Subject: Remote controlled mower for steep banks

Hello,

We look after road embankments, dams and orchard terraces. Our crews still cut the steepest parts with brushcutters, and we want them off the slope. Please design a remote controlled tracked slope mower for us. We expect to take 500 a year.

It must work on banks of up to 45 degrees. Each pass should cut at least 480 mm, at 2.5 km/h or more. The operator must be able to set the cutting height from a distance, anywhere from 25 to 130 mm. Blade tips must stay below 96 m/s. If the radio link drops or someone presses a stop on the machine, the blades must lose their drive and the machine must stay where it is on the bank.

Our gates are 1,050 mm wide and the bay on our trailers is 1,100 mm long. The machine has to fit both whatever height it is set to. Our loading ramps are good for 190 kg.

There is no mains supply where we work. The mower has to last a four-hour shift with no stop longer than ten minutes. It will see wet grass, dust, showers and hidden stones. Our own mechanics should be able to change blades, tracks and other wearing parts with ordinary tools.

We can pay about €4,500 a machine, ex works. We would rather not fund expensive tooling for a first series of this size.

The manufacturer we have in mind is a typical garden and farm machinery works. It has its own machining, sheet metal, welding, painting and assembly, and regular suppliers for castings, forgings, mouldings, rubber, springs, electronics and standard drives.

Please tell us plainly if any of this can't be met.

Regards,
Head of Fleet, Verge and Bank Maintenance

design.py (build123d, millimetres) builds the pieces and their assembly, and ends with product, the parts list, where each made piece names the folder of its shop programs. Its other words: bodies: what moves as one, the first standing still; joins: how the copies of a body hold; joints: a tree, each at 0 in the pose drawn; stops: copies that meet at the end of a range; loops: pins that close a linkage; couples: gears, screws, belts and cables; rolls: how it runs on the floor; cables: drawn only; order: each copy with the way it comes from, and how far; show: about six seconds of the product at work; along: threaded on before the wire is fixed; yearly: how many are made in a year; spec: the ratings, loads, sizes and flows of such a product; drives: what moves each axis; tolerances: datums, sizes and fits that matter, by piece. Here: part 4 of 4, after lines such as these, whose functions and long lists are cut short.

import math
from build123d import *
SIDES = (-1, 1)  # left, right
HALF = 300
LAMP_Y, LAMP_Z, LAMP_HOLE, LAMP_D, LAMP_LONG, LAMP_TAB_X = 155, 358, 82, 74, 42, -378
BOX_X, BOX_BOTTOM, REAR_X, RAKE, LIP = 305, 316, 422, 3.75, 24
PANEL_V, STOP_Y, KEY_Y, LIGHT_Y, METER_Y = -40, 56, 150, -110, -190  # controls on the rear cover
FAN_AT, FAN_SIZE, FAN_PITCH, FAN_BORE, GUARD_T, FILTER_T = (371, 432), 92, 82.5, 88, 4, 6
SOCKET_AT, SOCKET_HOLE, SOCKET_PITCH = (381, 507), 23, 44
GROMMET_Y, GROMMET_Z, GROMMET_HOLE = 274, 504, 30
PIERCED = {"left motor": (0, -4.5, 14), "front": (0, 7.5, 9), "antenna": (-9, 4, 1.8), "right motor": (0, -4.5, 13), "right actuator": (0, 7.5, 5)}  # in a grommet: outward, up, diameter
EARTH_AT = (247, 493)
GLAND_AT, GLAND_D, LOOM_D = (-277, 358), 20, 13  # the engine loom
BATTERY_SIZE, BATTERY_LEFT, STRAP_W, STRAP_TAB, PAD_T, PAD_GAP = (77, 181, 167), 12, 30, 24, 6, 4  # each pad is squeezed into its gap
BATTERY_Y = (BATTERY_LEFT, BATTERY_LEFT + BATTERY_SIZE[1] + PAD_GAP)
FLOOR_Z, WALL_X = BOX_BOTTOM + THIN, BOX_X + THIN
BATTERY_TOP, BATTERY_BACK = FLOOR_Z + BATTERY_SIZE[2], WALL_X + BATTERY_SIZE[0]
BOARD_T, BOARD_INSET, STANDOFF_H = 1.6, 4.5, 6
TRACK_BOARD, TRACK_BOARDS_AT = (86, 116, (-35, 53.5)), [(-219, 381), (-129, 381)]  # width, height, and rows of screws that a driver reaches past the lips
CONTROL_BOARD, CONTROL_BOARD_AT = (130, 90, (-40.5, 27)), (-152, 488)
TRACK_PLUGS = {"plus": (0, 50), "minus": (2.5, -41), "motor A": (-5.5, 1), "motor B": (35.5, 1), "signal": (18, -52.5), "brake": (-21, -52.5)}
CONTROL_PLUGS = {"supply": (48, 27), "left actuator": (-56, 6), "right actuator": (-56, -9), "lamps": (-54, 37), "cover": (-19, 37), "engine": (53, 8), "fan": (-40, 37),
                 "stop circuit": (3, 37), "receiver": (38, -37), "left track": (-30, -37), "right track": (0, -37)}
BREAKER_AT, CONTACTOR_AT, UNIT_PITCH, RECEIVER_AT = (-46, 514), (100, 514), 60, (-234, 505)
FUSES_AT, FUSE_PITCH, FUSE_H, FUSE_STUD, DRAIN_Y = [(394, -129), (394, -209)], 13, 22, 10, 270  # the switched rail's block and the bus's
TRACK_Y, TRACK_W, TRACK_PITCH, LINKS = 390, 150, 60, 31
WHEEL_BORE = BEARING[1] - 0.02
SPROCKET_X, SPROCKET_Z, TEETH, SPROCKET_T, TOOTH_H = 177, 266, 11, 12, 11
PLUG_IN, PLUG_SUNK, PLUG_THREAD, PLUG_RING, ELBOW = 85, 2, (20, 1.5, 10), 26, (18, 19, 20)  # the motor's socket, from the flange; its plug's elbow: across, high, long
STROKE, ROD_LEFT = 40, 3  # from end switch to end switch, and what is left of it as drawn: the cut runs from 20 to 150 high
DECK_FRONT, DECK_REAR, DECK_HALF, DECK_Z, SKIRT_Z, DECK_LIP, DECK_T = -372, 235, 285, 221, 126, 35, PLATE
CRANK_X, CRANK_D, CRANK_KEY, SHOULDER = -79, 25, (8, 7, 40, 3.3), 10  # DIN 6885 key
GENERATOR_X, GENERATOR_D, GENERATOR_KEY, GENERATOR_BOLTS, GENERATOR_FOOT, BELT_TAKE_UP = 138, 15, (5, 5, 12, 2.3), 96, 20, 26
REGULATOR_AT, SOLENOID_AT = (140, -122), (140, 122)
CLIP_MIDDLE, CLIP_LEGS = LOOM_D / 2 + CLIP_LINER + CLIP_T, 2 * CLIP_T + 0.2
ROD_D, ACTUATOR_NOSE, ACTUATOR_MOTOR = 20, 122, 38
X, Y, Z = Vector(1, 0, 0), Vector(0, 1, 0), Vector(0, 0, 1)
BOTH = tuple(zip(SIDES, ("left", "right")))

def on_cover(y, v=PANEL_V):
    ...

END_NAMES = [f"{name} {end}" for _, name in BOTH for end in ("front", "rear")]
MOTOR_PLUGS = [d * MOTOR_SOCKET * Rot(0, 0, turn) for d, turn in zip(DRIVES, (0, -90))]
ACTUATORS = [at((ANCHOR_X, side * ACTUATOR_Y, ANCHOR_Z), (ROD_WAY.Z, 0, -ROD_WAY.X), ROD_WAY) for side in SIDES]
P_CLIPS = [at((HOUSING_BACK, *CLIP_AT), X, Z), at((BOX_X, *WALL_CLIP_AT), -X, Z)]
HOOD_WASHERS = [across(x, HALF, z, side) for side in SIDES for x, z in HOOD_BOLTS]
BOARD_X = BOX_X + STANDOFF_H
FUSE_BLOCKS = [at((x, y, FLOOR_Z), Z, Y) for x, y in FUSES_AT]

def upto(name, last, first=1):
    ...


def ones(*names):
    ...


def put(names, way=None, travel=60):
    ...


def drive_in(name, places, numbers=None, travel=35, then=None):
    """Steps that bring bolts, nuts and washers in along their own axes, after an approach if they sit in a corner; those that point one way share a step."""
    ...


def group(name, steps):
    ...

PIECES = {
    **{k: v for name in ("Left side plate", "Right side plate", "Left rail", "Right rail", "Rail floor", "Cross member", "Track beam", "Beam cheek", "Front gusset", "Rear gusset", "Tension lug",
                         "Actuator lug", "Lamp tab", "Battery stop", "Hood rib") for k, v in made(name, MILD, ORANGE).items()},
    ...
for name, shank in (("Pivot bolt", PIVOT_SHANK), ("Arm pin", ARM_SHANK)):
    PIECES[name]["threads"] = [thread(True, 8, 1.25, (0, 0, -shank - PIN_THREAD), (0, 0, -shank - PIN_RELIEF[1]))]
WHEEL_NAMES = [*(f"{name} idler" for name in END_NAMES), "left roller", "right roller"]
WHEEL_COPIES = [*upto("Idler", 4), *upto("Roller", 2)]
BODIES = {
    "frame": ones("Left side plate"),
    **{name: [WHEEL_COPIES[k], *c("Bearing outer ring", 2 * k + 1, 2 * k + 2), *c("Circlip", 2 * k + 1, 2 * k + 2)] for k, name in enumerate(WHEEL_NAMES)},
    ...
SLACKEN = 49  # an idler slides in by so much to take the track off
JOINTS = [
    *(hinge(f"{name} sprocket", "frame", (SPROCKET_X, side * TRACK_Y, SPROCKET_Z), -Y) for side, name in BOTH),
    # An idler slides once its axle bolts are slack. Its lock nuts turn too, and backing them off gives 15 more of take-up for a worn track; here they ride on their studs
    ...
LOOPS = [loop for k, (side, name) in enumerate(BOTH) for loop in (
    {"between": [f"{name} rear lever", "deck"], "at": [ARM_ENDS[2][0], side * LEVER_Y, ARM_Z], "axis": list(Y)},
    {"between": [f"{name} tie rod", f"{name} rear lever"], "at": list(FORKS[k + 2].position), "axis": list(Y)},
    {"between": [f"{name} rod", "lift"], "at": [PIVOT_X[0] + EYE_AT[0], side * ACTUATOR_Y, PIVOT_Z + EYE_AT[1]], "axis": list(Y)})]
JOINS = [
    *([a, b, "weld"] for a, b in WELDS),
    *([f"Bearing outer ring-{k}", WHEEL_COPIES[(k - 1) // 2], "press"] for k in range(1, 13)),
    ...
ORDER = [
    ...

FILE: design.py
    group("hood", [put(ones("Hood")), put(ones("Mesh"), -Z), put(upto("Hood rib", 2), (1, 0, -1))]),
    put(["@hood"], -X, 420), *drive_in("Hood washer", HOOD_WASHERS), *drive_in("Hood bolt", HOOD_WASHERS),
]

RED, BLUE, DARK, PINK = "red rubber", "blue rubber", "black rubber", "#c9808f rubber"


def cable(d, finish, *way):
    """Runs smoothly through points of the frame, or through (body, point)."""
    stops = [(p[0], Vector(p[1])) if isinstance(p, tuple) and isinstance(p[0], str) else ("frame", Vector(p)) for p in way]
    legs = [(b - a).normalized() for (_, a), (_, b) in zip(stops, stops[1:])]
    return {"d": d, "finish": finish, "through": [[body, list(p), list((come + go).normalized())] for (body, p), come, go in zip(stops, [legs[0], *legs], [*legs, legs[-1]])]}


def plug(board_at, place, end=2):
    """The last two points of a cable to a plug or terminal on a board."""
    return [(BOARD_X + BOARD_T + out, board_at[0] + place[0], board_at[1] + place[1]) for out in (26, end)]


def control(name):
    return plug(CONTROL_BOARD_AT, CONTROL_PLUGS[name])


def controller(k, name):
    return plug(TRACK_BOARDS_AT[k], TRACK_PLUGS[name], 2 if name in ("signal", "brake") else 8)


def behind(y, depth, v=PANEL_V):
    """The back of a control on the rear cover."""
    return (on_cover(y, v) * Pos(0, 0, -depth)).position


def fuse(block, way=None):
    """The outlet stud of a way of a fuse block, or the inlet stud of its common bar."""
    return (FUSE_BLOCKS[block] * Pos(0 if way is None else (way - 1) * FUSE_PITCH, -14 if way is None else 14, FUSE_H + FUSE_STUD - 2)).position


def through_grommet(side, name):
    out, up, _ = PIERCED[name]
    return [(BOX_X + dx, side * (GROMMET_Y + out), GROMMET_Z + up) for dx in (26, 14, 2, -4)]


def motor_plug(k):
    return (MOTOR_PLUGS[k] * Pos(ELBOW[2], 0, ELBOW[1])).position


def in_clip(k, *along):
    return [(P_CLIPS[k] * Pos(0, 0, CLIP_MIDDLE)).position + Y * dy for dy in along]


def on_deck(*points):
    return [("deck", p) for p in points]


POLES = [(WALL_X + BATTERY_SIZE[0] - 14, y + side * 78, BATTERY_TOP + 2) for y in BATTERY_Y for side in SIDES]  # plus, the two that are linked, minus
BREAKER_IN, BUS = ((WALL_X + 40, BREAKER_AT[0] + k * 11, BREAKER_AT[1]) for k in SIDES)
CONTACTOR_IN, SWITCHED = ((WALL_X + 54, CONTACTOR_AT[0] + k * 11, CONTACTOR_AT[1]) for k in SIDES)
COIL = (WALL_X + 44, CONTACTOR_AT[0], CONTACTOR_AT[1] + 14)
SOLENOID_OUT, SOLENOID_IN = ((SOLENOID_AT[0] + k * 11, SOLENOID_AT[1], DECK_Z + 58) for k in SIDES)
LEFT_LOOM, RIGHT_LOOM, FRONT_LOOM = through_grommet(-1, "left motor"), through_grommet(1, "right motor"), through_grommet(-1, "front")  # the cores of each loom break out at its first point
ACTUATOR_BRANCH, COVER_BRANCH = (-125, -280, 495), (414, -140, 482)
ENGINE_LOOM = ((345, *GLAND_AT), (216, 138, 336))


def in_channel(side):
    return [(x, side * y, z) for x, y, z in ((270, 281, 516), (225, 286, 529), (180, 286, 532), (40, 286, 532), (0, 286, 531))]


def to_actuator(k):
    return [(f"{BOTH[k][1]} actuator", (ACTUATORS[k] * Pos(23, 0, ACTUATOR_MOTOR + up)).position) for up in (36, 20)]


HEAVY, MEDIUM, MOTOR_LEAD = 9, 6, 5.5  # over the insulation of 25, 10 and 8 mm2
CABLES = [  # inside the box and under the hood; without their ring terminals, ties and the boards' plugs
    cable(HEAVY, DARK, POLES[1], (370, 104.5, 489), POLES[2]),
    cable(HEAVY, RED, POLES[0], BREAKER_IN),
    cable(HEAVY, RED, BUS, (358, 25, 514), CONTACTOR_IN),
    cable(HEAVY, RED, SWITCHED, (385, 107, 506), (403, 94, 478), (410, 55, 432), (410, -40, 384), (409, -100, 357), fuse(0)),
    cable(HEAVY, RED, BUS, (373, -38, 509), (397, -52, 486), (410, -88, 440), (414, -150, 388), fuse(1)),
    cable(HEAVY, DARK, POLES[3], (346, 259, 492), (WALL_X + 12, *EARTH_AT)),  # frame earth: it bears whatever the breaker lets through
    cable(MEDIUM, RED, fuse(0, 0), (378, -156, 378), (372, -188, 411), (358, -211, 428), *controller(0, "plus")),
    cable(MEDIUM, RED, fuse(0, 1), (379, -129, 385), (369, -129, 416), *controller(1, "plus")),
    cable(MEDIUM, DARK, POLES[3], (392, 271, 482), (404, 252, 456), (402, 190, 410), (398, 60, 390), (396, -60, 384), (392, -150, 376), (366, -203, 356), *controller(0, "minus")),
    cable(MEDIUM, DARK, POLES[3], (393, 274, 480), (406, 256, 446), (402, 192, 399), (398, 60, 379), (396, -50, 372), (384, -96, 364), (360, -120, 349), *controller(1, "minus")),
    cable(4, RED, fuse(0, 2), (379, -114, 385), (374, -108, 470), (360, -105, 506), *control("supply")),
    cable(4, DARK, *controller(1, "minus")[::-1], (356, -119, 352), (363, -104, 400), (364, -99, 475), (354, -101, 506), *control("supply")),
    cable(4, RED, fuse(1, 1), (380, -212, 385), (382, -232, 470), (379, -252, 500), (SOCKET_AT[0] - 4, 24 - HALF, SOCKET_AT[1])),
    cable(4, DARK, *controller(0, "minus")[::-1], (358, -222, 349), (380, -238, 385), (391, -244, 470), (388, -256, 499), (SOCKET_AT[0] + 4, 24 - HALF, SOCKET_AT[1])),

    # Stop circuit: bus fuse, control board, key switch, stop button, and back to the board, which passes it to the contactor's coil, its own logic and the brakes
    cable(3, RED, fuse(1, 2), (380, -192, 385), (376, -158, 480), (360, -150, 516), *control("stop circuit")),
    cable(4.5, DARK, *control("stop circuit")[::-1], (356, -140, 528), (368, -110, 532), (368, 20, 533), (362, 76, 531), COIL),
    cable(7, DARK, *control("cover")[::-1], (366, -177, 519), (390, -200, 490), (402, -228, 448), (404, -218, 410), (404, -184, 404), (406, -164, 434), (410, -158, 465), COVER_BRANCH),  # its loop lets the cover stand 200 off, to be unplugged
    cable(3.5, DARK, COVER_BRANCH, (402, -158, 490), (398, -176, 498), behind(METER_Y, 18)),
    cable(3.5, DARK, COVER_BRANCH, (404, -131, 488), (401, -120, 497), behind(LIGHT_Y, 18)),
    cable(5, DARK, COVER_BRANCH, (419, -100, 484), (419, 0, 484), (408, 32, 487), behind(STOP_Y - 10, 33, PANEL_V - 11)),
    cable(2.5, RED, COVER_BRANCH, (419, -100, 479), (419, 0, 479), (419, 100, 480), (408, 138, 486), behind(KEY_Y + 10, 33, PANEL_V - 11)),
    cable(2.5, RED, behind(KEY_Y - 19, 26), (402, 103, 518), behind(STOP_Y + 19, 26)),

    # Signals and small loads in the box
    *(cable(5, DARK, *control(f"{name} track")[::-1], (353, y + 4, 444), (355, TRACK_BOARDS_AT[k][0] + 13, 400), (355, TRACK_BOARDS_AT[k][0] + 19, 341), *controller(k, "signal"))
      for k, ((_, name), y) in enumerate(zip(BOTH, (-191, -152)))),
    cable(3, DARK, *control("receiver")[::-1], (349, -126, 455), (350, -190, 460), (336, -226, 462), (319, -234, 469), (WALL_X + 7, RECEIVER_AT[0], RECEIVER_AT[1] - 23)),
    cable(1.8, DARK, (WALL_X + 7, RECEIVER_AT[0], RECEIVER_AT[1] + 23), (320, -237, 536), (334, -250, 530), (338, -261, 515), *through_grommet(-1, "antenna"), (284, -262, 502), (268, -256, 486)),  # antenna, tied to the conduit
    cable(3, DARK, *control("fan")[::-1], (360, -200, 526), (372, -236, 516), (370, -268, 494), (FAN_AT[0] - 4, -280, FAN_AT[1] + FAN_SIZE / 2)),

    # Motor looms, two leads and the brake's pair in each: corrugated conduit on the left, a braided sleeve on the right
    cable(PIERCED["left motor"][2], DARK, *LEFT_LOOM, (280, -270, 490), (264, -260, 470), (244, -236, 434), (222, -220, 416), motor_plug(0)),
    cable(PIERCED["right motor"][2], PINK, *RIGHT_LOOM, (255, 274, 498), (218, 277, 494), (190, 281, 479), (177, 281, 454), (177, 271, 427), (177, 252, 413), motor_plug(1)),
    cable(MOTOR_LEAD, DARK, *controller(0, "motor A")[::-1], (358, -230, 393), (367, -244, 440), (364, -258, 478), (351, -269, 494), LEFT_LOOM[0]),
    cable(MOTOR_LEAD, DARK, *controller(0, "motor B")[::-1], (360, -192, 390), (373, -226, 432), (370, -254, 478), (354, -269, 496), LEFT_LOOM[0]),
    *(cable(MOTOR_LEAD, DARK, *controller(1, name)[::-1], *way, (398, -40, 446 + 8 * n), (397, 60, 454 + 8 * n), (398, 200, 468 + 8 * n), (392, 240, 498 + 6 * n), (366, 266, 508 + 3 * n), RIGHT_LOOM[0])
      for n, (name, way) in enumerate((("motor B", [(366, -92, 390), (392, -76, 418)]), ("motor A", [(362, -128, 392), (384, -98, 436)])))),
    cable(3.5, DARK, *controller(0, "brake")[::-1], (354, -245, 339), (358, -255, 400), (356, -263, 472), (347, -270, 492), LEFT_LOOM[0]),
    cable(3.5, DARK, *controller(1, "brake")[::-1], (356, -148, 340), (370, -138, 384), (392, -90, 410), (398, -20, 436), (397, 70, 445), (404, 205, 460), (398, 250, 500), (368, 271, 513), RIGHT_LOOM[0]),

    # Along the side plates' channels to the actuators; the lamps' lead leaves the left loom, drops behind the plate and runs forward inside the rail
    cable(PIERCED["front"][2], DARK, *FRONT_LOOM, *in_channel(-1)[:3]),
    cable(PIERCED["front"][2], DARK, *in_channel(-1)[2:], (-70, -282, 519), (-104, -280, 508), ACTUATOR_BRANCH),
    cable(5, DARK, *control("left actuator")[::-1], (355, -218, 497), (360, -243, 504), (351, -266, 510), FRONT_LOOM[0]),
    cable(5, DARK, *control("lamps")[::-1], (355, -216, 524), (361, -241, 519), (352, -265, 514), FRONT_LOOM[0]),
    cable(11, DARK, ACTUATOR_BRANCH, (-137, -279, 478), (-138, -279, 455), *to_actuator(0)),
    cable(5, DARK, in_channel(-1)[2], (152, -288, 523), (133, -290, 495), (126, -291, 420), (108, -290, 360), (104, -286, 318), (98, -282, 299), *((x, -280, 290) for x in (76, 40, -290, -330)),
          (-348, -274, 283), (-354, -256, 272), (-353, -226, 278), (-353, -208, 322), (-366, -196, 352), (LAMP_TAB_X - 8, -LAMP_Y - 25, LAMP_Z + 10)),
    cable(5, DARK, (LAMP_TAB_X - 8, 25 - LAMP_Y, LAMP_Z - 10), (-378, -95, 332), (-378, 0, 324), (-378, 95, 332), (LAMP_TAB_X - 8, LAMP_Y - 25, LAMP_Z - 10)),
    cable(PIERCED["right actuator"][2], DARK, *control("right actuator")[::-1], (362, -198, 484), (392, -140, 520), (402, -70, 529), (402, 20, 530), (398, 225, 530), (380, 262, 524), (354, 273, 515),
          *through_grommet(1, "right actuator"), *in_channel(1), (-70, 284, 512), (-118, 281, 470), *to_actuator(1)),

    # Engine loom: starter and charge, earth, start, ignition with flywheel brake. A clip on the wall keeps it off the motor; its bow to the deck's clip is as long at the lowest cut as at the highest
    cable(LOOM_D, DARK, ENGINE_LOOM[0], *((BOX_X + dx, *GLAND_AT) for dx in (10, -14, -26)), (253, -265, 359), (241, -239, 359), (246, -211, 356), (284, -176, 345), *in_clip(1, -10, 0, 10), (294, -117, 339), (254, -57, 337),
          *on_deck((257, 22, 436), (238, 66, 441), *in_clip(0, -8, 0, 8), (238, 121, 427), (236, 140, 393), (230, 140, 362), ENGINE_LOOM[1])),
    cable(MEDIUM, RED, fuse(1, 0), (379, -246, 355), (367, -268, 358), ENGINE_LOOM[0]),
    cable(MEDIUM, DARK, POLES[3], (394, 280, 480), (412, 264, 440), (412, 195, 386), (418, 60, 366), (421, -70, 364), (420, -190, 368), (404, -248, 366), (374, -273, 361), ENGINE_LOOM[0]),
    cable(4, DARK, *control("engine")[::-1], (356, -108, 492), (382, -160, 452), (388, -228, 400), (374, -264, 371), ENGINE_LOOM[0]),
    cable(MEDIUM, RED, *on_deck(ENGINE_LOOM[1], (198, 134, 310), (174, 127, 289), SOLENOID_IN)),
    cable(3, BLUE, *on_deck(ENGINE_LOOM[1], (200, 136, 298), (184, 130, 264), (SOLENOID_AT[0] + 19.5, SOLENOID_AT[1], DECK_Z + 30))),
    cable(MEDIUM, DARK, *on_deck(ENGINE_LOOM[1], (196, 116, 308), (150, 86, 288), (52, 94, 270), (26, 72, 252), (9, 55, 238), (CRANK_X + 72, 43, DECK_Z + 14))),
    cable(2.5, DARK, *on_deck(ENGINE_LOOM[1], (185, 122, 322), (60, 114, 325), (-35, 110, 336), (CRANK_X + 20, 86, DECK_Z + 118))),
    cable(MEDIUM, RED, *on_deck(SOLENOID_OUT, (100, 128, 284), (30, 150, 283), (-45, 180, 279), (-82, 179, 277), (CRANK_X - 22, 158, DECK_Z + 56))),
    cable(MEDIUM, RED, *on_deck(SOLENOID_IN, (185, 106, 281), (212, 55, 278), (212, -55, 270), (192, -106, 250), (REGULATOR_AT[0] + 21, REGULATOR_AT[1], DECK_Z + 14))),
    cable(MEDIUM, DARK, *on_deck((REGULATOR_AT[0] - 21, REGULATOR_AT[1], DECK_Z + 14), (90, -114, 252), (52, -94, 270), (26, -72, 252), (9, -55, 238), (CRANK_X + 72, -43, DECK_Z + 14))),
    cable(8, DARK, *on_deck((GENERATOR_X, -46, DECK_Z + 117), (GENERATOR_X, -80, 332), (GENERATOR_X, -106, 300), (REGULATOR_AT[0], REGULATOR_AT[1] + 8, DECK_Z + 30))),
]

LOW, SWATH, SWATH_TURN = ROD_LEFT - STROKE, TEETH * TRACK_PITCH, 360
product = {
    "name": "Remote-controlled tracked slope mower",
    "yearly": 500,
    "pieces": PIECES,
    "bodies": BODIES,
    "joins": JOINS,
    "joints": JOINTS,
    "loops": LOOPS,
    "stops": [{"joint": f"{name} tensioner", "at": at_end, "between": [f"Tension nut-{nut}", f"Tension lug-{2 * k - 1}"]} for k, name in enumerate(END_NAMES, 1) for at_end, nut in ((0, 4 * k - 2), (SLACKEN, 4 * k - 3))],
    "couples": [
        *({"follows": name, "drive": f"{name.split()[0]} sprocket", "between": [copy, f"Sprocket-{k}"], "belt": f"Track-{k}"} for name, copy, k in zip(WHEEL_NAMES, WHEEL_COPIES, (1, 1, 2, 2, 1, 2))),
        {"follows": "generator", "drive": "cutter", "between": ["Generator pulley-1", "Cutter hub-1"], "belt": "Belt-1"},
    ],
    "drives": [
        *({"joint": f"{name} sprocket", "by": [f"Gear case-{k}", f"Drive shaft-{k}"], "rated": 70, "peak": 135, "speed": 450, "brake": True} for k, (_, name) in enumerate(BOTH, 1)),
        # The two actuators are wired in parallel and only ever move together; what holds them is a self-locking screw, not a brake
        *({"joint": f"{name} rod", "by": [f"Actuator-{k}", f"Actuator rod-{k}"], "rated": 2500, "peak": 3000, "speed": 4, "brake": True} for k, (_, name) in enumerate(BOTH, 1)),
        {"joint": "cutter", "by": ["Engine block-1", "Crankshaft-1"], "rated": 11, "peak": 13, "speed": 18000},
    ],
    "rolls": {"along": [-1, 0, 0], "wheels": []},  # it runs and steers on its tracks, and no wheel touches the floor
    # Supply rails
    #   Bus, 24 V, 150 A: two 12 V 20 Ah batteries in series, behind the breaker. Its fuse block takes the engine loom (50 A: generator and regulator, 28 V 35 A, and the starter), the charging socket (15 A) and the stop circuit (5 A).
    #   Switched, 24 V, 70 A, 135 A peak: the bus behind the contactor. Its fuse block feeds each track controller (70 A) and the control board's lift, lamps, fan and starter solenoid (15 A, and 10 A on the board).
    #   Safe, 24 V, 2.5 A: the stop circuit behind key switch and stop button. It alone feeds the contactor's coil, both track brakes, the flywheel brake's holding coil, the relays' coils and the logic; nothing joins it to the switched rail, so motors that a slope drives can't keep it alive.
    #   5 V, 0.5 A: converter on the control board, from the safe rail, for its processor and the receiver. 12 V, 0.1 A: regulator on each track controller, for its gate drivers.
    # Loads
    #   Track motors (33 A; held to 65 A by a shunt and comparator, and cut by a thermistor): H-bridge of their track controller, through its motor loom. Brakes (0.5 A, on when dead): switch on the same board, same loom.
    #   Lift actuators (2.5 A each): two reversing relays on the control board; the left one through the front loom, the right one along the side plate's channel. Their end switches are inside them.
    #   Lamps (0.75 A each): light switch, by the cover's loom and the front loom. Voltmeter: the cover's loom. Fan: plug on the control board.
    #   Starter solenoid (1.5 A) and ignition: transistor and relay on the control board, through the engine loom. The relay grounds the ignition when the board is dead or the signal is lost.
    #   Flywheel brake (0.3 A, on when dead): second contact of the ignition's relay, which opens as the ignition is grounded; its core runs in the ignition's lead.
    #   Stop button and key: by the cover's loom. Either kills the safe rail: the brakes close, the bridges and the contactor open, the engine dies. The button's second contact grounds the ignition itself.
    "cables": CABLES,
    "tolerances": {name: {"features": [{"at": [WHEEL_BORE / 2, 0, 0], "size": [-0.022, 0.003]}]} for name in ("Idler", "Roller")},
    "order": ORDER,
    "show": [
        {"light": True, "move": {"left rod": LOW, "right rod": LOW, "cutter": 720}, "seconds": 2},
        {"move": {"roll": SWATH, "left sprocket": SWATH_TURN, "right sprocket": SWATH_TURN, "cutter": 2160}, "seconds": 2.5, "steady": True},
        {"move": {"left rod": 0, "right rod": 0, "cutter": 2880}, "seconds": 1.5},
    ],
    "spec": {"size": [None, 930, None], "grams": 170000,
             "volts": 24, "watts": 1000, "rpm": 3000, "use": "vehicle, outdoor",
             "loads": [{"on": "Cross member-2", "newtons": 1180, "way": [0, 1, 0]}, {"on": "Deck-1", "newtons": 320, "way": [0, 1, 0]},  # across a bank of 45 degrees: the machine's weight, and the deck's
                       *({"joint": f"{name} sprocket", "newton_metres": 135} for _, name in BOTH)]},
}
